**Kick-off: dog crate cabinet**

Owners of small and medium dogs keep a crate in the living room and dislike the space it takes. We want a dog crate that is also a side cabinet. It has barred doors in the front and in the right-hand end, drawers for leads and food, a soft bed, and a flat top for a lamp or television. It must look at home beside oak furniture.

It is sold flat, and the buyer builds it with nothing but a screwdriver. Plan for 10,000 a year. It is a middle-priced product, so cost matters, but it must not look cheap.

**Targets**
- Built size, handles included: at most 950 mm wide, 750 mm deep and 920 mm high.
- Mass, built: at most 45 kg, so that two people can move it.
- Dogs up to 20 kg. Lying area at least 700 x 500 mm, with 500 mm of headroom above the bed.
- Front opening at least 600 mm wide with the doors open, so that a sick dog can be lifted out.
- A 55 mm ball must not pass between any bars, even when pressed.
- Shut doors and bars hold a 200 N push from inside, wherever the dog leans.
- Each latch opens with a finger force of 15 N at most.
- The top carries 40 kg, evenly spread.
- Each drawer carries 4 kg and opens at least 250 mm.
- A child pulling down on an open drawer with 300 N must not tip the cabinet.
- Indoor use, with wet accidents and regular wiping. The bed's covering must be washable.
- Door handles come from our existing range: two M4 screws at 96 mm centres.

**Maker**

A flat-pack furniture factory with light wire and press work. It has no edge bander.

**Design reasoning**

**What the dog and the room ask for**

The dog needs 700 x 500 mm of floor and 500 mm above its bed. A 20 kg dog weighs about 200 N, which is also the push that the doors and bars must hold. The top brings 400 N, and a child on a drawer 300 N. The buyer has only a screwdriver, so anything that needs glue, a jig or careful hanging is done in the factory.

**Drawers over the dog, not beside it**

Drawers beside the dog would keep the cabinet low. But 950 mm, less 35 mm for the end door's handle, three 15 mm walls and 700 mm for the dog, leaves a column of 170 mm. Runners and drawer sides take 50 mm of that, so the drawer would be 120 mm wide inside. I put two drawers side by side in a 170 mm bay above the dog.

The dog lies across the width. Turned front to back, its 700 mm, two 15 mm walls, the handles and the wall fixings come to about 770 mm, over the depth limit.

The carcass is 800 x 600 mm. Inside, the dog has 770 x 570 mm.

**A thin top with a post under its middle**

The boards are 15 mm MDF faced with printed oak paper. In 22 mm board the cabinet would gain about 13 kg and reach 50 kg, even without the ballast at its back. In 18 mm it would stay within the limit only without that ballast, and use a fifth more board for stiffness that the layout can give.

The divider between the drawers gives it. Taking MDF at 2,500 MPa, 5WL³/384EI gives 6 mm of sag for 400 N on a 785 mm span. With the divider, each half carries 200 N on 392 mm and sags 0.4 mm.

The divider stands on the deck, and the deck on the front and back frames. Alone, the front top rail would therefore sag too: I estimate 1.2 to 1.4 mm, and creep under a lasting load could take it past the 2 mm gap above the doors. So the front doors' stop plate widens into a steel strip, 640 mm long, 46 mm high and 2 mm thick, screwed along the back of the rail. Its EI is 210,000 x 16,200 N·mm², nearly nine times the rail's 2,500 x 156,000. That brings the sag to about 0.2 mm, or 0.5 mm if the strip first takes up the play at its screws. Steel doesn't creep, so I expect less than 1 mm under a lasting load.

**Walls that arrive finished**

Each wall is a frame of 50 mm strips, glued with 6 x 30 dowels; the left and back frames close round their grilles. If the buyer built the frames, he would have to thread up to 13 wires into two rails at once. The buyer instead joins four finished walls, with doors already hung, using cam locks and dry dowels. The floor goes on from below with eight 4 x 40 screws.

The panels beside the drawers are 12 mm thick and flush with the frame inside, so the runners screw straight onto them.

**Bars that pull rather than bend**

The bars are 4 mm low-carbon wire, hard as drawn. The pitch is 48 mm in front and behind, and 50 mm at the sides. Eight evenly spaced wires in the left wall would leave 52 mm gaps, only 3 mm short of the ball before a nose spreads them. Nine leave 46 mm between wires and 48 mm beside the stiles.

A lone 502 mm upright with 100 N at its middle would see 100 x 502 / 4 / 6.28 = 2,000 MPa as a beam. So two welded cross wires share the load, and the ends are glued 15 mm deep so that the wires also carry in tension. I estimate 550 MPa against a yield of about 600 MPa, which must be tested.

**A wide front without a post**

One front door would sweep more than 600 mm of living room. Two doors closing on a centre post would each latch simply, but the post would cut the opening in half. I use two doors, each 331.5 mm wide, and no post.

A slide bolt joins the doors at mid-height. That alone would let the pair swing out together, so a bought spring catch on the left door snaps 5 mm up behind a steel plate on the top rail. Its bevel starts 2.5 mm below the plate's edge, so it still leads in when the rail has sagged 2 mm. The same plate stops both doors from swinging inward. The end door has its own bolt and stop plate.

**A bolt that a shaking door cannot work loose**

The 6.5 mm bolt slides 27 mm through two ears of its housing and passes through both ears of the keeper. Its lever hangs by its own weight in a 5.5 mm gap between an ear and a 20 mm tongue. To open it, the user lifts the lever over the tongue and slides it to the gap at the other end. No spring is needed.

The nearest ears of housing and keeper are 11 mm apart. On the end door the full 200 N gives at most 2.2 N·m; over about 20 mm³ at the lever hole that is 110 MPa, low for drawn wire.

**Drawers and tipping**

Bought ball runners, 400 mm long, give 280 mm of travel and hold the drawer shut with a detent. With both drawers out and loaded, I estimate that about 270 N on a drawer front tips a free-standing cabinet. That is below 300 N, so two nylon straps tie the rear stiles to the wall. An unstrapped cabinet must stand too, so two steel bars, 3.95 kg together, are screwed to the deck behind the drawers: 3.95 x 9.81 x 0.496 / 0.285 = 67 N more, which makes about 335 N.

**Keeping the wet out**

MDF swells at open edges. Without an edge bander, they get 0.1 mm oak foil. Polypropylene feet lift the floor 10 mm. The cushion has a waterproof-backed polyester cover that unzips for washing.

**How the pieces are made**

- **Boards:** sawn, grooved and bored. The arched door rails are cut on a CNC router.
- **Grilles:** wire straightened, cut and chamfered, resistance-welded in a jig and painted black. Crossings stay open to both electrodes.
- **Latch plates and stops:** stamped from 2 mm S355 strip. The bends have a 1.6 mm inside radius. The front stop is too long for a light press, and is bought laser-cut from the same steel.
- **Ballast bars:** sawn from 120 x 6 mm flat steel, drilled, deburred and painted black.
- **Bolt and lever:** the bolt is cut from wire and cross-drilled; the lever is headed, knurled and pressed in.
- **Feet:** injection moulded, cored from above, with 1 degree of draft.
- **Cushion:** foam cut to profile; cover cut flat and sewn.
- **Bought:** hinges, runners, handles, knobs, catch, straps, zip, cams, dowels and screws.

**Order of assembly**

The factory welds the grilles, glues the frames round them and hangs the doors. The buyer then:

1. Screws the divider and the ballast bars to the deck and fits the runners.
2. Closes the four walls round the deck and locks the cams.
3. Slides in the bay back and locks on the top.
4. Turns the carcass over and screws on the floor with its feet.
5. Stands it up, fixes the straps, builds and fits the drawers, and lays in the cushion.

**Check against the brief**

The model still lacks two changes needed before release: a hold at top and bottom for every door's free corners, and a stop for the slide bolts' levers.

- **Size:** met. 835 x 641 x 827 mm over handles and strap screws.
- **Mass:** met, about 41 kg with light upholstery foam; 4 kg of it is ballast.
- **Dog's space:** met. 770 x 570 mm, with 551 mm above the cushion. The floor under a 20 kg dog is to be tested.
- **Front opening:** met. 656 mm between the hinge knuckles with the doors folded back; 603 mm with both doors square, between the catch's thumb piece and the other door's handle screws.
- **Ball:** met at rest, widest gap 48 mm. To be tested under pressure.
- **200 N push:** missed at the doors' free corners. With one bolt at mid-height, I estimate that a corner springs out 45 to 80 mm and its dowelled joints may crack. Pushed at the bolt, the doors should stay latched, but the front pair bows about 25 mm. Bars and latches are to be tested. I chose one bolt per opening for ease of use, but that must give way before release: every door's free corners must be held at top and bottom. How these holds tie the front pair to the frame, and how they stay easy to open, has still to be worked out.
- **Latch force:** the catch spring gives 0.57 N/mm x 16 mm = 9 N. Friction, and the slide bolts, to be tested.
- **Top, 40 kg:** to be tested, also with the load left on for weeks, as the front rail must stay clear of the doors.
- **Drawers:** travel met, 280 mm. The 4 kg load is to be tested; the 3 mm bottoms will sag a few millimetres.
- **Tipping:** not yet shown free-standing. The sum above gives about 335 N at the drawer front, but 335 x 285 / 301 = 317 N at the knob, and open front doors lower it further. That is too near 300 N on estimated masses: the sum must be redone with weighed parts, and the ballast bars thickened if it falls short. The straps add to that. To be tested with the straps, and with the ballast alone.
- **Wet and washing:** removable cover met; edge foil and the cushion's seams and zip to be tested.
- **Screwdriver only:** met for building the cabinet, though the top's three rear cams need a stubby one at arm's length. Missed for the straps, whose wall plugs need a drill. Either they get a wall fixing that needs no drilling, or the client must say whether buyers may be asked for a drill; that is still open.
- **Handles:** met, M4 at 96 mm.
- **Cost:** not costed; the pieces and the factory's work must be priced at 10,000 a year before release.

One more weak spot: either slide bolt's lever can be left turned up, and then it does not lock its bolt. The housing must get a stop that halts the lever short of upright, so that it always falls back.

design.py (build123d, millimetres) builds the pieces and their assembly, and ends with product, the parts list, where each made piece names the folder of its shop programs. Part 1 of 2:

FILE: design.py
"""Flat-pack dog crate cabinet with two drawers and three grille doors."""
from collections import defaultdict
from math import asin, atan, degrees, radians, tan

from build123d import *


# Carcass
WIDTH, DEPTH, OVERHANG = 800, 600, 5
OPEN_H, BAY_H = 502, 170  # front opening and drawer bay
BOARD, STRIP, PANEL = 15, 50, 6  # MDF faced with resin-treated grey oak paper
EDGE_FOIL = 0.1  # oak foil seals every open edge against wet; like the paper it is a finish, and not drawn
SIDE_PANEL, PANEL_DOWEL_PITCH = 12, 64  # flush with its frame inside, where it carries a runner
THIN = 3  # bay back and drawer bottoms
GROOVE, PANEL_SEAT, PLAY = 6, 5.5, 0.3  # depth of a groove; how far a sheet enters it, and its play
FOOT, FOOT_H, FOOT_R, FOOT_INSET = 45, 10, 3.5, 4
FOOT_WALL, FOOT_PITCH, FOOT_WELL, FOOT_BOSS = 2, 20, 9, 11.6
INNER_W, INNER_D = WIDTH - 2 * BOARD, DEPTH - 2 * BOARD
OPEN_W, FRAME_H = INNER_W - 2 * STRIP, OPEN_H + 2 * STRIP
SIDE_W, SIDE_H, PANEL_H = DEPTH - 2 * STRIP, OPEN_H + BOARD, BAY_H - STRIP  # the two openings of a side
WALL_X, WALL_Y = (WIDTH - BOARD) / 2, (DEPTH - BOARD) / 2
FLOOR_Z = FOOT_H + BOARD
DECK_Z = FLOOR_Z + FRAME_H + BOARD
TOP_Z = DECK_Z + BAY_H
FRAME_Z, SIDE_Z, BAY_Z = FLOOR_Z + FRAME_H / 2, FLOOR_Z + STRIP + SIDE_H / 2, DECK_Z + BAY_H / 2  # middles of the openings
SIDE_RAILS = [z - STRIP / 2 - SIDE_Z for z in (FLOOR_Z + STRIP, DECK_Z, TOP_Z)]
PANEL_Z, PANEL_OUT = DECK_Z + PANEL_H / 2, (SIDE_PANEL - BOARD) / 2
BAY_BACK_Y, DIVIDER_L = (INNER_D - THIN) / 2, DEPTH - 20
STRAP_L, STRAP_T, STRAP_Z = 140, 1.5, TOP_Z - 70  # an anti-tip strap on each rear stile ties the cabinet to a wall
BALLAST_L, BALLAST_W, BALLAST_T, BALLAST_Y = 350, 120, 6, 200  # a steel bar behind each drawer keeps it standing without them

# Doors and grilles
GAP, MEETING_GAP, ARCH_RISE, ARCH_WAIST = 2, 3, 18, 45
DOOR_W, DOOR_H = (OPEN_W - MEETING_GAP) / 2 - GAP, OPEN_H - 2 * GAP
SIDE_DOOR_W, SIDE_DOOR_H = SIDE_W - 2 * GAP, SIDE_H - 2 * GAP
DOOR_X, RAIL_END = (DOOR_W + MEETING_GAP) / 2, ARCH_WAIST + ARCH_RISE
WIRE, WIRE_PITCH, SIDE_WIRE_PITCH, CROSS_PITCH = 4, 48, 50, 200
DOOR_WIRES, SIDE_DOOR_WIRES, LEFT_WIRES, BACK_WIRES = 4, 7, 9, 13
WIRE_SEAT, SET_DOWN = 15, 0.3  # how far a wire is glued into the frame, and sinks into another at a weld
WIRE_POINT = 0.8  # chamfer that leads a wire into its bore
CRANK, CRANK_AT, CRANK_ANGLE, CRANK_R = WIRE - SET_DOWN, WIRE_SEAT + 6, 15, 8

# Drawers
BAY_W = (INNER_W - BOARD) / 2
DRAWER_W, DRAWER_H, DRAWER_X = BAY_W - 2 * GAP, BAY_H - 2 * GAP, (BAY_W + BOARD) / 2
KNOB_D, KNOB_H, KNOB_RIM = 23, 21, 17
KNOB_EDGE, KNOB_STEM, KNOB_CORE = 1.5, 10, 15
RUNNER_L, RUNNER_H, RUNNER_T = 400, 35, 13  # half-inch ball runners (side space 12.7 to 13.5)
RUNNER_SHEET, TRAVEL, RUNNER_FRONT = 1, 280, 272  # their front ends lie so far ahead of the cabinet's middle
RUNNER_HOLES, RUNNER_SPARE_HOLES = (35, 355), (67, 323)  # System 32: 35 from the front end, then steps of 32
BOX_L, BOX_W, BOX_H, BOX_T = 420, BAY_W - 2 * RUNNER_T, 100, 12
BOX_BACK_AT, BOX_FIXING_PITCH = BOX_L - 16, 50
BOTTOM_AT, BOTTOM_LIP = (STRIP - DRAWER_H) / 2, 10
BOX_AT = BOTTOM_AT - BOTTOM_LIP + BOX_H / 2

# Hinges and pulls
HINGE_PITCH, HINGE_L, HINGE_MIDDLE, HINGE_TIP = 288, 50, 23, 7
KNUCKLE, HINGE_OUT, HINGE_BALL = 7, 4, 6
HINGE_PIN, LEAF, LEAF_HOLE, DOOR_LEAF_PITCH, FRAME_LEAF_PITCH = 4, 1.5, 3.2, 15, 37
PULL_L, PULL_D, PULL_PITCH, PULL_DROP = 150, 12, 96, 150  # standard 96 mm handle centres
POST_D, PULL_OUT = 10, 35
PULL_TAPPED = 12

# Slide bolts and door stops
STEEL, BEND_R, CORNER_R, STEEL_HOLE, EDGE_BREAK = 2, 1.6, 1, 3.8, 0.5
HOUSING_L, KEEPER_L, PLATE_W = 31, 15, 25  # lengths between the ears
EAR_W, EAR_H, EAR_R = 20, 17.5, 9.5
HOUSING_EYE, KEEPER_EYE = 6.8, 8  # the keeper has room for a door that hangs a little off, or bows
TONGUE_L, TONGUE_H, TONGUE_R = 20, 12, 2
HOUSING_AT, KEEPER_AT = 21.5, -16.5  # from the edge that the bolt crosses
LATCH_PITCH_X, LATCH_PITCH_Y = 16, 15
BOLT_D, BOLT_L, BOLT_OUT, BOLT_NOSE, BOLT_CHAMFER = 6.5, 70, 9, 36, 0.8
LEVER_L, LEVER_NECK, GRIP_D, GRIP_L, GRIP_CONE = 32, 4, 6, 13.5, 2
LEVER_HOLE, LEVER_SHANK, LEVER_TIP = 3.5, 3.6, -2.5  # the knurled shank is pressed into the bolt
LEVER_AT, STROKE = HOUSING_AT - (HOUSING_L - LEVER_NECK) / 2, HOUSING_L - LEVER_NECK
LEAN = round(degrees(asin((BOLT_OUT - GRIP_D / 2) / LEVER_L)))  # past upright, until the grip meets the door
STOP_W, STOP_DROP = 30, 22  # one plate hangs behind the meeting edges of the front doors
STOP_L, STOP_R, SIDE_STOP_X = 56, 3, STRIP - SIDE_DOOR_W / 2  # another serves the side door
STOP_SCREWS_AT = 20  # above the opening
BRACE_L, BRACE_H = 640, STRIP - 4  # the front stop widens into a strip that stiffens its rail

# A spring catch behind the left door snaps up behind the stop plate, and ties the bolted pair to the frame
CASE_W, CASE_L, CASE_H, CASE_WALL, CASE_PLAY, CASE_HOLE = 16, 65, 13, 2, 0.1, 3.2
CATCH_W, CATCH_T, CATCH_OUT, CATCH_BEVEL, CATCH_BITE, CATCH_STROKE = 8, 8, STEEL + 1, 7.5, 5, 9
THUMB_AT, THUMB_L, THUMB_H = -39, 6, 19
SPRING_D, SPRING_WIRE, SPRING_L, SPRING_FREE = 5, 0.5, 20, 27  # 12 coils: 4 N as fitted, 9 N drawn back
CATCH_AT, CATCH_DROP = 9.5, STOP_DROP + CATCH_STROKE - CATCH_BITE  # from the meeting edge and the top rail
CATCH_SCREWS = (-12, -27)

# Cushion
CUSHION_W, CUSHION_D, CUSHION_H = INNER_W - 4, INNER_D - 8, 50  # the foam pad
CUSHION_R, CLOTH, SEAM = 12, 0.5, 10
ZIP_TAPE, ZIP_CHAIN = 24, 4  # no. 3 coil zip along the back, out of the dog's reach behind the bottom rail

# Knock-down fittings; a bore is (diameter, depth)
DOWEL_L, DOWEL_PITCH, DOOR_DOWEL_PITCH, RAIL_DOWEL_PITCH = 30, 20, 32, 416  # 6 x 30 fluted dowels
DOWEL_BORE, DOWEL_FACE_BORE, DOWEL_EDGE_BORE = (6, 16), (6, 11), (6, 21)
DOWEL_AT = (BOARD + DOWEL_EDGE_BORE[1] - DOWEL_FACE_BORE[1]) / 2  # from the middle of a board to a dowel in its face
CAM_D, CAM_AT, CORNER_CAM_PITCH = 15, 24, 362  # standard 15 mm cams, 24 from the edge
CAM_H, DECK_CAM_PITCH, TOP_CAM_PITCH = {BOARD: 12, BOX_T: 9.5}, 544, 416  # a cam's height goes by its board
PIN_BORE, PIN_PILOT, WIRE_BORE = (8, CAM_AT - 6), (3.5, 11.5), (4.3, WIRE_SEAT + 1.5)
HINGE_PILOT, CATCH_PILOT, PILOT, BOX_PILOT, LONG_PILOT = (2, 15), (2, 12.5), (2.5, 12.5), (2.5, 9), (2.5, 24)
FLOOR_PILOT, FLOOR_SCREW_PITCH, STRAP_PILOT = (3, 27), 352, (3, 31)
M4, M4_CLEAR, WASHER_T, SCREW_CLEAR, COUNTERSINK = 4, 4.5, 0.8, 4, 7  # for 4 and 3.5 mm screws

# Boards lie flat: +Z is the outer or upper face, +Y a rail's outer edge, +X a stile's outer edge.
RIGHT, UP, OUT = Vector(1, 0, 0), Vector(0, 1, 0), Vector(0, 0, 1)
LEFT, DOWN, IN = -RIGHT, -UP, -OUT
ON, UNDER = (Align.CENTER, Align.CENTER, Align.MIN), (Align.CENTER, Align.CENTER, Align.MAX)


def row(pitch, count=2, middle=0):
    return [middle + pitch * (i - (count - 1) / 2) for i in range(count)]


def pairs(pitch, middles):
    return [y for middle in middles for y in row(pitch, middle=middle)]


def hinge_screws(pitch):
    return pairs(pitch, row(HINGE_PITCH))


def door_dowels(height):
    return pairs(DOOR_DOWEL_PITCH, row(height - RAIL_END))


def runner_screws(ahead, y, holes=RUNNER_HOLES):
    """On a board whose +X points to the front if ahead is 1, and to the back if it is -1."""
    return [(ahead * (RUNNER_FRONT - hole), y) for hole in holes]


HOUSING_SCREWS = [(x, y) for x in row(LATCH_PITCH_X, middle=HOUSING_AT) for y in row(LATCH_PITCH_Y)]
KEEPER_SCREWS = [(KEEPER_AT, y) for y in row(LATCH_PITCH_Y)]
STOP_SCREWS = [(x, STOP_SCREWS_AT) for x in row(LATCH_PITCH_X)]
FRONT_STOP_SCREWS = STOP_SCREWS + [(x, STOP_SCREWS_AT) for x in row(200, 4)]
TOP_PINS = [(x, y) for x in row(WALL_X, 3) for y in row(TOP_CAM_PITCH)]
TOP_DOWELS = [(x, 0) for x in row(WALL_X, 3)]
DECK_DOWELS = [(x, y) for y in row(2 * WALL_Y) for x in row(RAIL_DOWEL_PITCH)]
FLOOR_DOWELS = DECK_DOWELS + [(x, y) for x in row(2 * WALL_X) for y in row(RAIL_DOWEL_PITCH)]
FLOOR_SCREWS = [spot for u in row(FLOOR_SCREW_PITCH) for spot in ((u, -WALL_Y), (WALL_X, u), (u, WALL_Y), (-WALL_X, u))]
DIVIDER_SCREWS = [(0, y) for y in row(TOP_CAM_PITCH)]
BALLAST_BARS = [(x, BALLAST_Y) for x in row(2 * DRAWER_X)]
BALLAST_HOLES = [(x, y) for x in row(BALLAST_L - 50) for y in row(BALLAST_W - 40)]
BALLAST_SCREWS = [(x + dx, y + dy) for x, y in BALLAST_BARS for dx, dy in BALLAST_HOLES]
FEET = [(x, y) for x in row(WIDTH - FOOT - 2 * FOOT_INSET) for y in row(DEPTH - FOOT - 2 * FOOT_INSET)]
FOOT_SCREWS = [(x + dx, y) for x, y in FEET for dx in row(FOOT_PITCH)]


# ---- Features that the boards share

def face_of(p, side):
    """The plane of one face or edge of a board; on an edge, x runs along it."""
    reach = max(Vector(v).dot(side) for v in p.vertices())
    return Plane(side * reach, x_dir=UP if side.X else RIGHT, z_dir=side)


def edge_bores(p, side, bore, along):
    with Locations(face_of(p, side)), Locations([(u, 0) for u in along]):
        Hole(bore[0] / 2, bore[1])


def face_bores(p, side, bore, points, countersink=0):
    with Locations([Pos(*point) * face_of(p, side).location for point in points]):
        if countersink:
            CounterSinkHole(bore[0] / 2, countersink / 2, bore[1], 90)
        else:
            Hole(bore[0] / 2, bore[1])


def cam_bores(p, edge, along, side=IN, thickness=BOARD):
    edge_bores(p, edge, PIN_BORE, along)
    centres = [face_of(p, edge).from_local_coords((u, 0, -CAM_AT)) for u in along]
    face_bores(p, side, (CAM_D, CAM_H[thickness]), centres)


def groove(p, side, length, sheet, at=(0, 0)):
    """A routed groove for a sheet; its round ends lie beyond the length."""
    with BuildSketch(Pos(*at) * face_of(p, side).location) as slot:
        SlotCenterToCenter(length, sheet + PLAY)
    extrude(slot.sketch, -GROOVE, mode=Mode.SUBTRACT)


def rail(p, length):
    Box(length, STRIP, BOARD)
    for end in (LEFT, RIGHT):
        edge_bores(p, end, DOWEL_BORE, row(DOWEL_PITCH))


def bottom_rail(p, length):
    rail(p, length)
    edge_bores(p, UP, DOWEL_EDGE_BORE, row(RAIL_DOWEL_PITCH))
    edge_bores(p, UP, FLOOR_PILOT, row(FLOOR_SCREW_PITCH))


def stile(p, length, dowels=None, middle=0):
    with Locations((0, middle)):
        Box(STRIP, length, BOARD)
    edge_bores(p, LEFT, DOWEL_BORE, dowels or pairs(DOWEL_PITCH, row(length - STRIP)))


def corner_stile(p):
    stile(p, FRAME_H)
    cam_bores(p, RIGHT, row(CORNER_CAM_PITCH))
    edge_bores(p, RIGHT, DOWEL_EDGE_BORE, [0])


def panel(width, height, thickness):
    """A sheet that reaches into the grooves round an opening."""
    with BuildPart() as p:
        Box(width + 2 * PANEL_SEAT, height + 2 * PANEL_SEAT, thickness)
    return p.part


# ---- Carcass

def make_top():
    with BuildPart() as p:
        with Locations((0, -OVERHANG / 2)):
            Box(WIDTH, DEPTH + OVERHANG, BOARD)
        face_bores(p, IN, PIN_PILOT, TOP_PINS)
        face_bores(p, IN, DOWEL_FACE_BORE, TOP_DOWELS)
        groove(p, IN, INNER_W, THIN, (0, BAY_BACK_Y))
    return p.part


def make_floor():
    with BuildPart() as p:
        Box(WIDTH, DEPTH, BOARD)
        face_bores(p, OUT, DOWEL_FACE_BORE, FLOOR_DOWELS)
        face_bores(p, IN, (M4_CLEAR, BOARD), FLOOR_SCREWS, countersink=2 * M4)
        face_bores(p, IN, PILOT, FOOT_SCREWS)
    return p.part


def make_deck():
    with BuildPart() as p:
        Box(INNER_W, DEPTH, BOARD)
        for end in (LEFT, RIGHT):
            cam_bores(p, end, row(DECK_CAM_PITCH), OUT)
        face_bores(p, IN, DOWEL_FACE_BORE, DECK_DOWELS)
        face_bores(p, IN, (SCREW_CLEAR, BOARD), DIVIDER_SCREWS, countersink=COUNTERSINK)
        face_bores(p, OUT, BOX_PILOT, BALLAST_SCREWS)
        groove(p, OUT, INNER_W, THIN, (0, BAY_BACK_Y))
    return p.part


def make_ballast_bar():
    with BuildPart() as p:
        Box(BALLAST_L, BALLAST_W, BALLAST_T, align=ON)
        chamfer(p.edges(), EDGE_BREAK)
        with Locations(BALLAST_HOLES):
            Hole(SCREW_CLEAR / 2)
    return p.part


def make_divider():
    with BuildPart() as p:
        with Locations(((DIVIDER_L - DEPTH) / 2, 0)):
            Box(DIVIDER_L, BAY_H, BOARD)
        cam_bores(p, UP, row(TOP_CAM_PITCH))
        edge_bores(p, UP, DOWEL_EDGE_BORE, [0])
        edge_bores(p, DOWN, LONG_PILOT, [y for _, y in DIVIDER_SCREWS])
        for side, holes in ((IN, RUNNER_HOLES), (OUT, RUNNER_SPARE_HOLES)):
            face_bores(p, side, PILOT, runner_screws(-1, PANEL_Z - BAY_Z, holes))
    return p.part


def make_bay_back():
    return panel(INNER_W - 2 * GROOVE, BAY_H, THIN)


def make_front_stile():
    with BuildPart() as p:
        corner_stile(p)
        edge_bores(p, LEFT, HINGE_PILOT, hinge_screws(FRAME_LEAF_PITCH))
    return p.part


def make_front_top_rail():
    with BuildPart() as p:
        rail(p, OPEN_W)
        edge_bores(p, UP, DOWEL_EDGE_BORE, row(RAIL_DOWEL_PITCH))
        face_bores(p, IN, PILOT, [(x, y - STRIP / 2) for x, y in FRONT_STOP_SCREWS])
    return p.part


def make_front_bottom_rail():
    with BuildPart() as p:
        bottom_rail(p, OPEN_W)
    return p.part


def make_back_stile():
    with BuildPart() as p:
        corner_stile(p)
        edge_bores(p, LEFT, WIRE_BORE, row(CROSS_PITCH))
    return p.part


def make_back_top_rail():
    with BuildPart() as p:
        rail(p, OPEN_W)
        edge_bores(p, UP, DOWEL_EDGE_BORE, row(RAIL_DOWEL_PITCH))
        edge_bores(p, DOWN, WIRE_BORE, row(WIRE_PITCH, BACK_WIRES))
    return p.part


def make_back_bottom_rail():
    with BuildPart() as p:
        bottom_rail(p, OPEN_W)
        edge_bores(p, DOWN, WIRE_BORE, row(WIRE_PITCH, BACK_WIRES))
    return p.part


def side_stile(p, hand):
    """hand is 1 for the stile on the right, seen from outside, and -1 for the other, which lies head down."""
    def height(z):
        return hand * (z - SIDE_Z)
    corner_x, deck_x = ((pitch - SIDE_W - STRIP) / 2 for pitch in (2 * WALL_Y, DECK_CAM_PITCH))
    stile(p, TOP_Z - FLOOR_Z, pairs(DOWEL_PITCH, [hand * y for y in SIDE_RAILS]), height((TOP_Z + FLOOR_Z) / 2))
    with Locations((0, 0, PANEL_OUT)):
        edge_bores(p, LEFT, DOWEL_BORE, row(PANEL_DOWEL_PITCH, middle=height(PANEL_Z)))
    face_bores(p, IN, PIN_PILOT, [(corner_x, y) for y in row(CORNER_CAM_PITCH, middle=height(FRAME_Z))])
    face_bores(p, IN, DOWEL_FACE_BORE, [(corner_x, height(FRAME_Z))])
    face_bores(p, IN, PIN_PILOT, [(deck_x, height(DECK_Z - BOARD / 2))])


def make_left_front_stile(hand=1):
    with BuildPart() as p:
        side_stile(p, hand)
        edge_bores(p, LEFT, WIRE_BORE, row(CROSS_PITCH))
    return p.part


def make_left_rear_stile():
    with BuildPart() as p:
        add(make_left_front_stile(hand=-1))
        edge_bores(p, RIGHT, STRAP_PILOT, [SIDE_Z - STRAP_Z])
    return p.part


def make_right_front_stile():
    with BuildPart() as p:
        side_stile(p, -1)
        face_bores(p, OUT, PILOT, [(-u - GAP - STRIP / 2, v) for u, v in KEEPER_SCREWS])
    return p.part


def make_right_rear_stile():
    with BuildPart() as p:
        side_stile(p, 1)
        edge_bores(p, RIGHT, STRAP_PILOT, [STRAP_Z - SIDE_Z])
        edge_bores(p, LEFT, HINGE_PILOT, hinge_screws(FRAME_LEAF_PITCH))
    return p.part


def make_side_top_rail():
    with BuildPart() as p:
        rail(p, SIDE_W)
        cam_bores(p, UP, row(TOP_CAM_PITCH))
        edge_bores(p, UP, DOWEL_EDGE_BORE, [0])
    return p.part


def make_left_middle_rail():
    with BuildPart() as p:
        rail(p, SIDE_W)
        edge_bores(p, DOWN, WIRE_BORE, row(SIDE_WIRE_PITCH, LEFT_WIRES))
    return p.part


def make_right_middle_rail():
    with BuildPart() as p:
        rail(p, SIDE_W)
        face_bores(p, IN, PILOT, [(SIDE_STOP_X + x, y - STRIP / 2) for x, y in STOP_SCREWS])
    return p.part


def make_left_bottom_rail():
    with BuildPart() as p:
        bottom_rail(p, SIDE_W)
        edge_bores(p, DOWN, WIRE_BORE, row(SIDE_WIRE_PITCH, LEFT_WIRES))
    return p.part


def make_right_bottom_rail():
    with BuildPart() as p:
        bottom_rail(p, SIDE_W)
    return p.part


def make_side_panel():
    with BuildPart() as p:  # the left one matches the right, turned end for end
        Box(SIDE_W, PANEL_H, SIDE_PANEL)
        for end in (LEFT, RIGHT):
            edge_bores(p, end, DOWEL_BORE, row(PANEL_DOWEL_PITCH))
        face_bores(p, IN, BOX_PILOT, runner_screws(1, 0))
    return p.part


def make_foot():
    with BuildPart() as p:
        with BuildSketch(Plane.XY.offset(FOOT_H)):
            RectangleRounded(FOOT, FOOT, FOOT_R)
        extrude(amount=-FOOT_H, taper=1)
        with BuildSketch(Plane.XY.offset(FOOT_H)):  # cored from above round two screw wells
            RectangleRounded(FOOT - 2 * FOOT_WALL, FOOT - 2 * FOOT_WALL, FOOT_R - FOOT_WALL)
            with GridLocations(FOOT_PITCH, 0, 2, 1):
                Circle(FOOT_BOSS / 2, mode=Mode.SUBTRACT)
        extrude(amount=FOOT_WALL - FOOT_H, taper=1, mode=Mode.SUBTRACT)
        with GridLocations(FOOT_PITCH, 0, 2, 1):
            Cone(FOOT_WELL / 2 + 0.2, FOOT_WELL / 2, FOOT_H - FOOT_WALL, align=ON, mode=Mode.SUBTRACT)
        for z in (FOOT_WALL, FOOT_H - FOOT_WALL):
            fillet(p.edges().filter_by_position(Axis.Z, z - 0.1, z + 0.1), FOOT_WALL / 2)
        with GridLocations(FOOT_PITCH, 0, 2, 1):
            Hole(SCREW_CLEAR / 2)
    return p.part

# ---- Doors and grilles

def door_stile(p, height):
    stile(p, height, door_dowels(height))
    edge_bores(p, LEFT, WIRE_BORE, row(CROSS_PITCH))


def pull_bores(p, middle):
    face_bores(p, OUT, (M4_CLEAR, BOARD), [(0, y) for y in row(PULL_PITCH, middle=middle)])


def make_hinge_stile(height=DOOR_H):
    with BuildPart() as p:
        door_stile(p, height)
        edge_bores(p, RIGHT, HINGE_PILOT, hinge_screws(DOOR_LEAF_PITCH))
    return p.part


def make_bolt_stile(height=DOOR_H):
    with BuildPart() as p:
        door_stile(p, height)
        pull_bores(p, PULL_DROP - height / 2)
        face_bores(p, OUT, PILOT, [(STRIP / 2 - u, v) for u, v in HOUSING_SCREWS])
    return p.part


def make_keeper_stile():
    with BuildPart() as p:
        door_stile(p, DOOR_H)
        pull_bores(p, DOOR_H / 2 - PULL_DROP)
        face_bores(p, OUT, PILOT, [(STRIP / 2 + MEETING_GAP + u, v) for u, v in KEEPER_SCREWS])
        face_bores(p, IN, CATCH_PILOT, [(STRIP / 2 - CATCH_AT, OPEN_H / 2 - CATCH_DROP + y) for y in CATCH_SCREWS])
    return p.part


def make_door_rail(width=DOOR_W, pitch=WIRE_PITCH, wires=DOOR_WIRES):
    end, edge = width / 2 - STRIP, STRIP / 2
    spring = edge - RAIL_END
    with BuildPart() as p:
        with BuildSketch():
            with BuildLine():
                Polyline((end, spring), (end, edge), (-end, edge), (-end, spring))
                ThreePointArc((-end, spring), (0, spring + ARCH_RISE), (end, spring))
            make_face()
        extrude(amount=BOARD / 2, both=True)
        for side in (LEFT, RIGHT):
            edge_bores(p, side, DOWEL_BORE, row(DOOR_DOWEL_PITCH, middle=edge - RAIL_END / 2))
        edge_bores(p, DOWN, (WIRE_BORE[0], WIRE_BORE[1] + ARCH_RISE), row(pitch, wires))
    return p.part

def make_side_hinge_stile():
    return make_hinge_stile(SIDE_DOOR_H)


def make_side_bolt_stile():
    return make_bolt_stile(SIDE_DOOR_H)


def make_side_door_rail():
    return make_door_rail(SIDE_DOOR_W, SIDE_WIRE_PITCH, SIDE_DOOR_WIRES)


def upright(opening):
    with BuildPart() as p:
        Cylinder(WIRE / 2, opening + 2 * WIRE_SEAT, rotation=(90, 0, 0))
        chamfer(p.faces().filter_by(GeomType.PLANE).edges(), WIRE_POINT)
    return p.part


def cross_wire(opening):
    """Lies on the uprights; its ends are cranked back into their plane."""
    end = opening / 2 + WIRE_SEAT
    half = [(end - CRANK_AT - CRANK / tan(radians(CRANK_ANGLE)), CRANK), (end - CRANK_AT, 0), (end, 0)]
    with BuildPart() as p:
        with BuildLine(Plane.XZ):
            FilletPolyline([(-x, z) for x, z in reversed(half)] + half, radius=CRANK_R)
        with BuildSketch(Plane.YZ.offset(-end)):
            Circle(WIRE / 2)
        sweep()
        chamfer(p.faces().filter_by(GeomType.PLANE).edges(), WIRE_POINT)
    return p.part


def make_door_upright():
    return upright(DOOR_H - 2 * ARCH_WAIST)


def make_side_door_upright():
    return upright(SIDE_DOOR_H - 2 * ARCH_WAIST)


def make_left_upright():
    return upright(SIDE_H)


def make_back_upright():
    return upright(OPEN_H)


def make_door_cross_wire():
    return cross_wire(DOOR_W - 2 * STRIP)


def make_side_door_cross_wire():
    return cross_wire(SIDE_DOOR_W - 2 * STRIP)


def make_left_cross_wire():
    return cross_wire(SIDE_W)


def make_back_cross_wire():
    return cross_wire(OPEN_W)


# ---- Drawers

def make_drawer_right_stile(hand=1):
    side = (BOX_W - BOX_T - DRAWER_W + STRIP) / 2  # where the drawer's side meets it
    dowel, pin = row(BOX_FIXING_PITCH, middle=BOX_AT)
    with BuildPart() as p:
        stile(p, DRAWER_H)
        groove(p, LEFT, DRAWER_H - 2 * STRIP + 2 * GROOVE, PANEL)
        groove(p, IN, STRIP, THIN, (side - STRIP / 2, hand * BOTTOM_AT))
        face_bores(p, IN, PIN_PILOT, [(side, hand * pin)])
        face_bores(p, IN, DOWEL_FACE_BORE, [(side, hand * dowel)])
    return p.part


def make_drawer_left_stile():
    return make_drawer_right_stile(hand=-1)


def make_drawer_top_rail():
    with BuildPart() as p:
        rail(p, DRAWER_W - 2 * STRIP)
        groove(p, DOWN, DRAWER_W, PANEL)
    return p.part


def make_drawer_bottom_rail():
    with BuildPart() as p:
        add(make_drawer_top_rail())
        groove(p, IN, DRAWER_W, THIN)
    return p.part


def make_drawer_panel():
    with BuildPart() as p:
        add(panel(DRAWER_W - 2 * STRIP, DRAWER_H - 2 * STRIP, PANEL))
        Hole(M4_CLEAR / 2)
    return p.part


def make_drawer_right_side(hand=1):
    dowel, pin = row(BOX_FIXING_PITCH)
    with BuildPart() as p:
        with Locations((hand * (BOX_L - INNER_D) / 2, 0)):
            Box(BOX_L, BOX_H, BOX_T)
        groove(p, IN, INNER_D, THIN, (0, BOTTOM_AT - BOX_AT))
        cam_bores(p, LEFT * hand, [pin], thickness=BOX_T)
        edge_bores(p, LEFT * hand, DOWEL_EDGE_BORE, [dowel])
        face_bores(p, OUT, (SCREW_CLEAR, BOX_T), [(hand * (BOX_BACK_AT - INNER_D / 2), y) for y in (dowel, pin)], countersink=COUNTERSINK)
        face_bores(p, OUT, BOX_PILOT, runner_screws(-hand, PANEL_Z - BAY_Z - BOX_AT))
    return p.part


def make_drawer_left_side():
    return make_drawer_right_side(hand=-1)


def make_drawer_back():
    with BuildPart() as p:
        Box(BOX_W - 2 * BOX_T, BOX_H, BOX_T)
        groove(p, OUT, BOX_W, THIN, (0, BOTTOM_AT - BOX_AT))
        for end in (LEFT, RIGHT):
            edge_bores(p, end, LONG_PILOT, row(BOX_FIXING_PITCH))
    return p.part


def make_drawer_bottom():
    return panel(BOX_W - 2 * BOX_T, BOX_BACK_AT - BOX_T / 2, THIN)


# ---- Slide bolts and stops

def flange(at, width, height, radius, sheet=STEEL, inner=BEND_R):
    """A leg bent up from a plate's edge; at is the middle of that edge, with x pointing off the plate."""
    outer = inner + sheet
    with BuildSketch(at * Plane.XZ.location) as bend:
        with Locations((0, outer)):
            Circle(outer)
            Circle(inner, mode=Mode.SUBTRACT)
        Rectangle(outer, outer, align=Align.MIN, mode=Mode.INTERSECT)
    extrude(bend.sketch, width / 2, both=True)
    with BuildSketch(at * Plane.YZ.offset(inner).location) as leg:
        with Locations((0, (outer + height) / 2)):
            Rectangle(width, height - outer)
        fillet(leg.vertices().group_by(Axis.Y)[-1], radius)
    extrude(leg.sketch, sheet)


def eared_plate(length, columns, eye):
    edge = length / 2 - BEND_R
    with BuildSketch() as plate:
        RectangleRounded(2 * edge, PLATE_W, CORNER_R)
        with GridLocations(LATCH_PITCH_X, LATCH_PITCH_Y, columns, 2):
            Circle(STEEL_HOLE / 2, mode=Mode.SUBTRACT)
    extrude(plate.sketch, STEEL)
    for turn in (0, 180):
        flange(Rot(0, 0, turn) * Pos(edge, 0), EAR_W, EAR_H, EAR_R)
    with Locations((0, 0, BOLT_OUT)):
        Cylinder(eye / 2, 2 * length, rotation=(0, 90, 0), mode=Mode.SUBTRACT)


def make_bolt_housing():
    with BuildPart() as p:
        eared_plate(HOUSING_L, 2, HOUSING_EYE)
        flange(Rot(0, 0, -90) * Pos(PLATE_W / 2, 0), TONGUE_L, TONGUE_H, TONGUE_R)  # the lever drops in at either end of it
    return p.part


def make_keeper():
    with BuildPart() as p:
        eared_plate(KEEPER_L, 1, KEEPER_EYE)
    return p.part


def make_bolt():
    with BuildPart() as p:
        with Locations((BOLT_L / 2 - BOLT_NOSE, 0)):
            Cylinder(BOLT_D / 2, BOLT_L, rotation=(0, 90, 0))
        chamfer(p.edges().filter_by(GeomType.CIRCLE), BOLT_CHAMFER)
        Hole(LEVER_HOLE / 2)
    return p.part


def make_lever():
    shank, neck, grip, shoulder, root = LEVER_SHANK / 2, LEVER_NECK / 2, GRIP_D / 2, BOLT_D / 2, LEVER_L - GRIP_L
    with BuildPart() as p:
        with BuildSketch(Plane.XZ):
            Polygon((0, LEVER_TIP), (shank, LEVER_TIP), (shank, shoulder), (neck, shoulder),
                    (neck, root - GRIP_CONE), (grip, root), (grip, LEVER_L), (0, LEVER_L), align=None)
        revolve()
        chamfer([p.edges().sort_by(Axis.Z)[end] for end in (0, -1)], EDGE_BREAK)
    return p.part


def make_door_stop():
    with BuildPart() as p:
        with BuildSketch():
            with Locations((0, STOP_L / 2 - STOP_DROP)):
                RectangleRounded(STOP_W, STOP_L, STOP_R)
            with Locations(STOP_SCREWS):
                Circle(STEEL_HOLE / 2, mode=Mode.SUBTRACT)
        extrude(amount=STEEL)
    return p.part


def make_front_stop():
    with BuildPart() as p:
        with BuildSketch():
            with Locations((0, STOP_L / 2 - STOP_DROP)):
                RectangleRounded(STOP_W, STOP_L, STOP_R)
            with Locations((0, STRIP / 2)):
                RectangleRounded(BRACE_L, BRACE_H, STOP_R)
            with Locations(FRONT_STOP_SCREWS):
                Circle(STEEL_HOLE / 2, mode=Mode.SUBTRACT)
        extrude(amount=STEEL)
    return p.part


# ---- Cushion: a pad in a sewn cover of three flat panels, which unzips for washing

def make_cushion_foam():
    with BuildPart() as p:
        with BuildSketch(Plane.YZ):
            RectangleRounded(CUSHION_D, CUSHION_H, CUSHION_R)
        extrude(amount=CUSHION_W / 2 - CLOTH, both=True)
    return p.part


def make_cushion_cover():
    """One rectangle, wrapped round the pad; its ends meet at the zip."""
    with BuildPart() as p:  # smooth, without its weave and its overlocked seams
        with BuildSketch(Plane.YZ):
            RectangleRounded(CUSHION_D + 2 * CLOTH, CUSHION_H + 2 * CLOTH, CUSHION_R + CLOTH)
            RectangleRounded(CUSHION_D, CUSHION_H, CUSHION_R, mode=Mode.SUBTRACT)
            with Locations((CUSHION_D / 2, 0)):
                Rectangle(ZIP_CHAIN, ZIP_CHAIN, mode=Mode.SUBTRACT)
        extrude(amount=CUSHION_W / 2, both=True)
    return p.part


def make_cushion_end():
    fold = 2 * CLOTH  # the seam allowance is notched at the corners and turned in
    with BuildPart() as p:
        with BuildSketch():
            RectangleRounded(CUSHION_D - 2 * fold, CUSHION_H - 2 * fold, CUSHION_R - fold)
        extrude(amount=CLOTH)
        for turn in (0, 90, 180, 270):
            along, across = (CUSHION_D, CUSHION_H) if turn % 180 else (CUSHION_H, CUSHION_D)
            flange(Rot(0, 0, turn) * Pos(across / 2 - fold, 0), along - 2 * (CUSHION_R + fold), SEAM, CORNER_R, CLOTH, CLOTH)
    return p.part


# ---- Bought parts, to their catalogue sizes

def cross_recess(z, span, depth):
    with Locations((0, 0, z)):
        for turn in (0, 90):
            Box(span, span / 4, 2 * depth, rotation=(0, 0, turn), mode=Mode.SUBTRACT)


def make_wood_screw(d, length):
    with BuildPart() as p:
        with BuildSketch(Plane.XZ):
            Polygon((0, -length), (0.1, -length), (d / 2, 1.2 * d - length), (d / 2, -d / 2), (d, 0), (0, 0), align=None)
        revolve()
        cross_recess(0, d, d / 3)
    return p.part


def make_pan_screw(d, length, head_d, head_h, point=0):
    with BuildPart() as p:
        Cylinder(head_d / 2, head_h, align=ON)
        fillet(p.edges().sort_by(Axis.Z)[-1], head_h / 2)
        Cylinder(d / 2, length - point, align=UNDER)
        if point:
            with Locations((0, 0, -length)):
                Cone(d / 10, d / 2, point, align=ON)
        cross_recess(head_h, d, head_h / 2)
    return p.part


def make_washer():
    with BuildPart() as p:
        Cylinder(4.5, WASHER_T, align=ON)
        Hole(4.3 / 2)
    return p.part


def make_wall_strap():
    with BuildPart() as p:
        with BuildSketch():
            with Locations((0, -STRAP_L / 2)):
                SlotCenterToCenter(STRAP_L, BOARD, rotation=90)
                with GridLocations(0, STRAP_L, 1, 2):
                    Circle(M4_CLEAR / 2, mode=Mode.SUBTRACT)
        extrude(amount=STRAP_T)
    return p.part


def make_knob():
    rim, stem, under = KNOB_D / 2, KNOB_STEM / 2, KNOB_RIM - KNOB_EDGE
    with BuildPart() as p:
        with BuildSketch(Plane.XZ) as profile:
            with BuildLine():
                Polyline((0, KNOB_H), (0, 0), (stem, 0), (stem + 0.5, under), (rim - KNOB_EDGE, under))
                RadiusArc((rim - KNOB_EDGE, under), (rim, KNOB_RIM), -KNOB_EDGE)
                EllipticalCenterArc((0, KNOB_RIM), rim, KNOB_H - KNOB_RIM, arc_size=90)
            make_face()
            fillet(profile.vertices().sort_by_distance((stem, KNOB_RIM))[0], 3)
        revolve()
        Hole(M4 / 2, KNOB_CORE)
    return p.part


def make_pull():
    with BuildPart() as p:
        with Locations((0, 0, PULL_OUT - PULL_D / 2)):
            Cylinder(PULL_D / 2, PULL_L, rotation=(90, 0, 0))
        fillet(p.edges().filter_by(GeomType.CIRCLE), EDGE_BREAK)
        with GridLocations(0, PULL_PITCH, 1, 2):
            Cylinder(POST_D / 2, PULL_OUT - PULL_D / 2, align=ON)
            Hole(M4 / 2, PULL_TAPPED)
    return p.part


def make_catch_case():
    """Lies on the door, with its mouth at the origin."""
    with BuildPart() as p:
        with Locations((0, -CASE_L / 2)):
            Box(CASE_W, CASE_L, CASE_H, align=ON)
        fillet(p.edges().filter_by_position(Axis.Z, 1, CASE_H), CASE_WALL)
        with Locations((0, 0, CATCH_OUT + CATCH_T / 2)):
            Box(CATCH_W + 2 * CASE_PLAY, 2 * (CASE_L - CASE_WALL), CATCH_T + 2 * CASE_PLAY, mode=Mode.SUBTRACT)
        with Locations((0, THUMB_AT - CATCH_STROKE / 2, CATCH_OUT)):
            Box(CATCH_W + 2 * CASE_PLAY, THUMB_L + CATCH_STROKE, CASE_H, align=ON, mode=Mode.SUBTRACT)
        with Locations([(0, y) for y in CATCH_SCREWS]):
            Hole(CASE_HOLE / 2)
    return p.part


def make_catch_bolt():
    tail, back = CASE_WALL + SPRING_L - CASE_L, CATCH_OUT + CATCH_T
    with BuildPart() as p:
        with BuildSketch(Plane.YZ):
            Polygon((tail, CATCH_OUT), (CATCH_STROKE, CATCH_OUT), (CATCH_STROKE, back - CATCH_BEVEL),
                    (CATCH_STROKE - CATCH_BEVEL, back), (tail, back), align=None)
            with Locations((THUMB_AT, (back + THUMB_H) / 2)):
                Rectangle(THUMB_L, THUMB_H - back)
        extrude(amount=CATCH_W / 2, both=True)
        fillet(p.edges().group_by(Axis.Z)[-1], THUMB_L / 3)
        with BuildSketch():
            with Locations([(0, y + CATCH_STROKE / 2) for y in CATCH_SCREWS]):
                SlotCenterToCenter(CATCH_STROKE, CASE_HOLE, rotation=90)
        extrude(amount=back, mode=Mode.SUBTRACT)
    return p.part


def make_catch_spring():
    with BuildPart() as p:
        Cylinder(SPRING_D / 2, SPRING_L, align=ON)
        Hole(SPRING_D / 2 - SPRING_WIRE)
    return p.part


def make_zip():
    with BuildPart() as p:
        Box(CUSHION_W, ZIP_TAPE, CLOTH, align=ON)
        Box(CUSHION_W - 2 * SEAM, ZIP_CHAIN, 1.5, align=ON)
        with Locations((CUSHION_W / 2 - 2 * SEAM, 0)):
            Box(2 * SEAM, 2 * ZIP_CHAIN, 3, align=ON)  # the slider, shut
    return p.part


def make_dowel():
    with BuildPart() as p:
        Cylinder((DOWEL_BORE[0] - 0.05) / 2, DOWEL_L)  # without the flutes that make it tight
        chamfer(p.edges().filter_by(GeomType.CIRCLE), 0.8)
    return p.part


def make_cam(board=BOARD):
    """Locked on a pin that comes from +X; half a turn back brings its mouth round to the pin."""
    with BuildPart() as p:
        Cylinder(CAM_D / 2 - 0.05, CAM_H[board], align=UNDER)
        cross_recess(0, 7, 2)
        with Locations((-0.5, 0, 3.2 - board / 2)):  # the eccentric draws the pin's head in by 1 mm
            Cylinder(5.4, board, align=UNDER, mode=Mode.SUBTRACT)
        with Locations((0, 1.8 - CAM_D / 2, -board / 2)):
            Box(CAM_D, CAM_D, 3.6, mode=Mode.SUBTRACT)
        with Locations((-CAM_D / 2, 0, -board / 2)):
            Box(CAM_D, 3.6, board, align=UNDER, mode=Mode.SUBTRACT)
    return p.part


def make_cam_pin():
    with BuildPart() as p:
        for d, start, end in ((5, -11, 0), (7.8, 0, CAM_AT - 8), (3.5, CAM_AT - 8, CAM_AT - 4), (6, CAM_AT - 4, CAM_AT)):
            with Locations((0, 0, start)):
                Cylinder(d / 2, end - start, align=ON)
    return p.part


HINGE_AXIS = Plane((GAP - KNUCKLE / 2, 0, BOARD / 2 + HINGE_OUT), z_dir=UP)  # from the middle of the door's edge


def hinge_leaf(x, length, reach):
    with Locations((x, 0, HINGE_AXIS.origin.Z)):
        Box(LEAF, length, reach, align=UNDER)
    with Locations(HINGE_AXIS):
        Cylinder(KNUCKLE / 2, length)


def hinge_tip(end):
    with Locations(HINGE_AXIS.offset(end * (HINGE_L + LEAF) / 2)):
        Cylinder(HINGE_BALL / 2, LEAF)
    with Locations(HINGE_AXIS.offset(end * ((HINGE_L - HINGE_BALL) / 2 + HINGE_TIP))):
        Sphere(HINGE_BALL / 2)


def make_hinge_pin():
    with BuildPart() as p:
        hinge_tip(1)
        with Locations(HINGE_AXIS):
            Cylinder(HINGE_PIN / 2, HINGE_L)
    return p.part


def make_frame_leaf():
    with BuildPart() as p:
        hinge_leaf(GAP - LEAF / 2, HINGE_L, HINGE_OUT + BOARD)
        with Locations((0, 0, 2.5 - BOARD / 2)):
            Box(2 * KNUCKLE, HINGE_MIDDLE + 0.4, 2 * BOARD, align=ON, mode=Mode.SUBTRACT)
        hinge_tip(-1)
        with Locations(HINGE_AXIS):
            Cylinder(HINGE_PIN / 2 - 0.01, HINGE_L, mode=Mode.SUBTRACT)  # grips the pin
        with Locations([Plane((GAP - LEAF, y, 0), z_dir=LEFT) for y in row(FRAME_LEAF_PITCH)]):
            CounterSinkHole(LEAF_HOLE / 2, 3, LEAF, 90)
    return p.part


def make_door_leaf():
    with BuildPart() as p:
        hinge_leaf(LEAF / 2, HINGE_MIDDLE, HINGE_OUT + BOARD - 3)
        with Locations(HINGE_AXIS):
            Hole(HINGE_PIN / 2 + 0.05)
        with Locations([Plane((LEAF, y, 0), z_dir=RIGHT) for y in row(DOOR_LEAF_PITCH)]):
            CounterSinkHole(LEAF_HOLE / 2, 3, LEAF, 90)
    return p.part


def runner_channel(height, lug_at):
    """The drawer comes out toward +X until the lugs meet."""
    # balls, hold-in detent and the catch that lets the drawer in and out are left out
    Box(RUNNER_L, height, RUNNER_T - 3, align=ON)
    with Locations((0, 0, RUNNER_SHEET)):
        Box(RUNNER_L, height - 2 * RUNNER_SHEET, RUNNER_T, align=ON, mode=Mode.SUBTRACT)
    with Locations([(x, 0) for x in lug_at]):
        Box(2, 10, RUNNER_T - 5, align=ON)
    with Locations([(RUNNER_L / 2 - hole, 0) for hole in RUNNER_HOLES + RUNNER_SPARE_HOLES]):
        Hole(SCREW_CLEAR / 2)


def make_cabinet_runner():
    with BuildPart() as p:
        runner_channel(RUNNER_H, row(TRAVEL + 4))
    return p.part


def make_drawer_runner():
    with BuildPart() as p:
        runner_channel(RUNNER_H - 2 * RUNNER_SHEET - 0.2, [-TRAVEL / 2])
    return p.part

# ---- Assembly: each step notes where its copies stand and which way they come from.
# A frame's own axes are those of its boards: +X to the right as seen from outside, +Y up, +Z outward.

places, joins, joints, stops, springs, bodies = defaultdict(list), [], [], [], [], {"carcass": []}


def wall(x, y, z, turn):
    return Pos(x, y, z) * Rot(0, 0, turn) * Rot(90, 0, 0)


def heading(at, way):
    return [round(v, 6) for v in (at * Pos(way)).position - at.position]


def put(piece, at, way, spots=(Pos(),), travel=60):
    first = len(places[piece]) + 1
    places[piece] += [at * spot for spot in spots]
    return {"put": [f"{piece}-{first + i}" for i in range(len(spots))], "from": heading(at, way), "travel": travel}


def drive(piece, at, way, points, z=0):
    """Fasteners go in along their own axis."""
    return put(piece, at, way, [Plane((x, y, z), z_dir=way).location for x, y in points])


def group(name, steps, way, travel=60, **more):
    return [{"group": name, "steps": steps}, {"put": ["@" + name], "from": way, "travel": travel, **more}]


def members(steps):
    return [name for step in steps for name in step["put"]]


def cams(at, edge, points, side=IN, piece="Cam", thickness=BOARD):
    """Cams for the pins that enter an edge at these points: each drops in and is given half a turn."""
    steps = []
    for point in points:
        spot = Plane(Vector(point) - edge * CAM_AT + side * thickness / 2, x_dir=edge, z_dir=side).location
        turn = {"at": (at * spot).position, "axis": heading(at, side), "angle": 180}
        steps.append(put(piece, at, side, [spot], 20) | {"turn": turn})
    return steps


def glue(these, those):
    joins.extend([a, b, "glue"] for a in these for b in those)


def grille(name, at, wires, cross_side=IN):
    uprights = put(name + " upright", at, -cross_side, [Pos(x, 0) for x in wires])
    crosses = put(name + " cross wire", at, cross_side, [Plane((0, y, 0), RIGHT, cross_side).location for y in row(CROSS_PITCH)])
    joins.extend([a, b, "weld"] for a in crosses["put"] for b in uprights["put"])  # cross-wire resistance welds
    return [uprights, crosses]


def frame(at, opening, heights, rails, stiles, mesh=(), dowels_at=None):
    """The grille, rails from the bottom up, then glued dowels and a stile on the left and on the right."""
    steps = [put(piece, at * Pos(0, y) * Rot(0, 0, 0 if y > 0 else 180), UP) for piece, y in zip(rails, heights)]
    rail_copies = members(steps)
    glue(rail_copies[:2], members(mesh[:1]))  # polyurethane glue fills the bores: the wires can't rattle or draw out
    for piece, way, turn in zip(stiles, (LEFT, RIGHT), (180, 0)):
        dowels = drive("Dowel", at, way, [(way.X * opening / 2, y) for y in dowels_at or pairs(DOWEL_PITCH, heights)])
        steps += [dowels, put(piece, at * Rot(0, 0, turn) * Pos((opening + STRIP) / 2, 0), RIGHT)]
        glue(steps[-1]["put"], rail_copies + dowels["put"] + members(mesh[1:]))
        joins.extend([dowel, rail_copies[i // 2], "glue"] for i, dowel in enumerate(dowels["put"]))
    return [*mesh, *steps]


def pull(at):
    return [put("Pull", at, OUT), drive("Pull screw", at, IN, [(0, y) for y in row(PULL_PITCH)], -BOARD)]

def door(name, at, hand, stiles, after):
    """A door is glued up round its grille, and hung; hand is 1 if it is hinged on the right."""
    kind, width, height, wires, cross_side, to_corner = (
        ("Side door", SIDE_DOOR_W, SIDE_DOOR_H, row(SIDE_WIRE_PITCH, SIDE_DOOR_WIRES), IN, STRIP) if name == "side door" else
        ("Door", DOOR_W, DOOR_H, row(WIRE_PITCH, DOOR_WIRES), OUT, STRIP + BOARD))
    edge, hinges = at * Rot(0, 0, 90 - 90 * hand) * Pos(width / 2, 0), [Pos(0, y) for y in row(HINGE_PITCH)]
    steps = [*frame(at, width - 2 * STRIP, row(height - STRIP), [kind + " rail"] * 2, stiles,
                    grille(kind, at, wires, cross_side), door_dowels(height)),
             *pull(at * Pos(hand * (STRIP - width) / 2, height / 2 - PULL_DROP, BOARD / 2)),
             put("Door leaf", edge, RIGHT, hinges),
             drive("Hinge screw", edge, RIGHT, [(LEAF, y) for y in hinge_screws(DOOR_LEAF_PITCH)])]
    bodies[name] = members(steps)
    axis = {"at": (edge * HINGE_AXIS.location).position, "axis": [0, 0, hand]}
    swing = 180 + 2 * degrees(atan(HINGE_OUT / (KNUCKLE / 2 + to_corner)))  # until it lies against the cabinet's corner
    joints.append({"name": name, "type": "hinge", "on": "carcass", "moves": name, **axis, "range": [0, round(swing, 1)],
                   "holds_by": "hand", "after": after})
    # a hinge comes assembled and is screwed on with the door open; here its leaves and pin go on in turn
    return [put("Frame leaf", edge, LEFT, hinges),
            drive("Hinge screw", edge, LEFT, [(GAP - LEAF, y) for y in hinge_screws(FRAME_LEAF_PITCH)]),
            *group(name, steps, heading(at, OUT), turn={**axis, "angle": 90}),
            put("Hinge pin", edge, UP, hinges)]


def latch(name, at, on, keeper_on, turned=0):
    """A slide bolt, shot toward -X; at lies on the face that carries it, at the edge. The keeper is screwed on over the bolt."""
    lever = at * Pos(LEVER_AT, 0, BOLT_OUT) * Rot(90 - turned, 0, 0)
    unit = [put("Bolt housing", at * Pos(HOUSING_AT, 0), OUT), put("Bolt", lever, RIGHT, travel=80), put("Lever", lever, OUT)]
    screws = drive("Latch screw", at, OUT, HOUSING_SCREWS, STEEL)
    keeper = [put("Keeper", at * Pos(KEEPER_AT, 0), LEFT, travel=25), drive("Latch screw", at, OUT, KEEPER_SCREWS, STEEL)]
    housing, *bodies[name] = members(unit)
    bodies[on] += [housing, *screws["put"]]
    bodies[keeper_on] += members(keeper)
    joins.append([*bodies[name], "press"])
    joints.append({"name": name, "type": "turn-slide", "on": on, "moves": name, "at": lever.position, "axis": heading(at, RIGHT),
                   "range": {"slide": [0, STROKE], "turn": [turned - 180 - LEAN, turned + LEAN]},
                   "holds_by": "hand",  # let go, it falls; at both ends the lever then catches beside the housing's tongue
                   "after": {name + ".turn": turned - 90}})
    stops.extend({"joint": name + ".slide", "at": end, "between": [bodies[name][1], housing]} for end in (0, STROKE))
    return [*group(name, unit, heading(at, OUT)), screws, *keeper]


def door_stop(at, piece="Door stop", screws=STOP_SCREWS):
    z = -BOARD / 2 - STEEL
    return [put(piece, at * Pos(0, 0, z), IN), drive("Latch screw", at, IN, screws, z)]


def catch(at):
    """Shutting the left door latches it; with the right door open, a finger draws it down."""
    seat = Plane((0, CASE_WALL - CASE_L, CATCH_OUT + CATCH_T / 2), z_dir=UP).location
    unit = [put("Catch case", at, OUT), put("Catch bolt", at, OUT), put("Catch spring", at, OUT, [seat])]
    screws = drive("Catch screw", at, OUT, [(0, y) for y in CATCH_SCREWS], CASE_H)
    case, bolt, spring = members(unit)
    bodies["left door"] += [case, spring, *screws["put"]]
    bodies["catch"] = [bolt]
    joints.append({"name": "catch", "type": "slide", "on": "left door", "moves": "catch", "at": (at * seat).position,
                   "axis": heading(at, DOWN), "range": [0, CATCH_STROKE]})
    stops.extend({"joint": "catch", "at": end, "between": [bolt, case]} for end in (0, CATCH_STROKE))
    springs.append({"copy": spring, "from": ["left door", (at * seat).position], "to": ["catch", (at * seat * Pos(0, 0, SPRING_L)).position]})
    return [unit[0] | {"put": members(unit)}, screws]


def runner(x, way, piece="Cabinet runner", screw="Short screw", holes=RUNNER_HOLES):
    at = Plane((x, 0, PANEL_Z), x_dir=(0, -1, 0), z_dir=(way, 0, 0)).location
    return [put(piece, at * Pos(RUNNER_FRONT - RUNNER_L / 2, 0), OUT), drive(screw, at, OUT, runner_screws(1, 0, holes), RUNNER_SHEET)]


def side_frame(name, at, stiles, mesh=()):
    steps = frame(at, SIDE_W, SIDE_RAILS, (name + " bottom rail", name + " middle rail", "Side top rail"), stiles, mesh)
    inward, middle = heading(at, IN)[0], at * Pos(0, PANEL_Z - SIDE_Z, PANEL_OUT)
    board = put("Side panel", middle, UP, [Rot(0, 0, 90 - 90 * inward)])
    dowels = [drive("Dowel", middle, way, [(way.X * SIDE_W / 2, y) for y in row(PANEL_DOWEL_PITCH)]) for way in (LEFT, RIGHT)]
    *lower, top_rail, left_dowels, left_stile, right_dowels, right_stile = steps
    glue(board["put"], members([lower[-1], top_rail, left_stile, right_stile, *dowels]))
    for post, pair in zip((left_stile, right_stile), dowels):
        glue(post["put"], pair["put"])
    pins = [(x, z - SIDE_Z) for x in row(2 * WALL_Y) for z in row(CORNER_CAM_PITCH, middle=FRAME_Z)]
    pins += [(x, DECK_Z - BOARD / 2 - SIDE_Z) for x in row(DECK_CAM_PITCH)]
    return [*lower, board, *dowels, top_rail, left_dowels, left_stile, right_dowels, right_stile,
            drive("Cam pin", at, IN, pins, -BOARD / 2),
            drive("Dowel", at, IN, [(x, FRAME_Z - SIDE_Z) for x in row(2 * WALL_Y)], -DOWEL_AT),
            *runner(-inward * INNER_W / 2, inward)]


def wall_straps(at):
    """They hang free here; the owner fixes their lower ends to the wall with the kit's screws and plugs."""
    spots = [(x, 0) for x in row(2 * WALL_X)]
    return [put("Wall strap", at, OUT, [Pos(*spot) for spot in spots]), drive("Washer", at, OUT, spots, STRAP_T),
            drive("Strap screw", at, OUT, spots, STRAP_T + WASHER_T)]


def drawer(name, x, slide):
    at = wall(x, -WALL_Y, BAY_Z, 0)
    sides = {hand: wall(x + hand * (BOX_W - BOX_T) / 2, 0, BAY_Z, 90 * hand) for hand in (-1, 1)}
    low, high = row(BOX_FIXING_PITCH, middle=BOX_AT)
    steps = [put("Drawer panel", at, OUT),
             *frame(at, DRAWER_W - 2 * STRIP, row(DRAWER_H - STRIP),
                    ("Drawer bottom rail", "Drawer top rail"), ("Drawer left stile", "Drawer right stile")),
             drive("Knob", at, OUT, [(0, 0)], PANEL / 2),
             drive("Knob screw", at, IN, [(0, 0)], -PANEL / 2),
             drive("Cam pin", at, IN, [(u, high) for u in row(BOX_W - BOX_T)], -BOARD / 2),
             drive("Dowel", at, IN, [(u, low) for u in row(BOX_W - BOX_T)], -DOWEL_AT)]
    glue(steps[0]["put"], members(steps[1:3]))  # the panel that carries the knob, in the grooves of both rails
    for hand, piece in zip(sides, ("Drawer left side", "Drawer right side")):
        steps += [put(piece, sides[hand] * Pos(0, BOX_AT), RIGHT * hand),
                  *cams(sides[hand], LEFT * hand, [(-hand * INNER_D / 2, high)], IN, "Drawer cam", BOX_T)]
    steps += [put("Drawer bottom", at * Pos(0, BOTTOM_AT, -(BOARD + BOX_BACK_AT - BOX_T / 2) / 2), IN, [Rot(90, 0, 0)], DEPTH),
              put("Drawer back", at * Pos(0, BOX_AT, -BOARD / 2 - BOX_BACK_AT), IN)]
    for hand, side in sides.items():
        steps += [drive("Long screw", side, OUT, [(hand * (BOX_BACK_AT - INNER_D / 2), y) for y in (low, high)], BOX_T / 2),
                  *runner(x + hand * BOX_W / 2, hand, "Drawer runner")]
    bodies[name] = members(steps)
    joints.append({"name": name, "type": "slide", "on": "carcass", "moves": name, "at": [x, 0, PANEL_Z], "axis": [0, -1, 0],
                   "range": [0, TRAVEL], "holds_by": slide})  # the slide's own detent holds it shut
    stops.extend({"joint": name, "at": end, "between": slide} for end in (0, TRAVEL))
    return group(name, steps, [0, -1, 0], DEPTH)


def copies(piece, shape):
    return [place * shape for place in places[piece]]


def made(material, finish, *names):
    return {name: {"folder": name.lower().replace(" ", "_"), "material": material, "finish": finish} for name in names}


def bought(name, material="steel", finish="zinc steel"):
    return {"bought": name, "material": material, "finish": finish}


def thread(male, d, pitch, end, along=(0,)):
    return {"threads": [{"male": male, "d": d, "pitch": pitch, "from": [0, y, 0], "to": [0, y, end]} for y in along]}
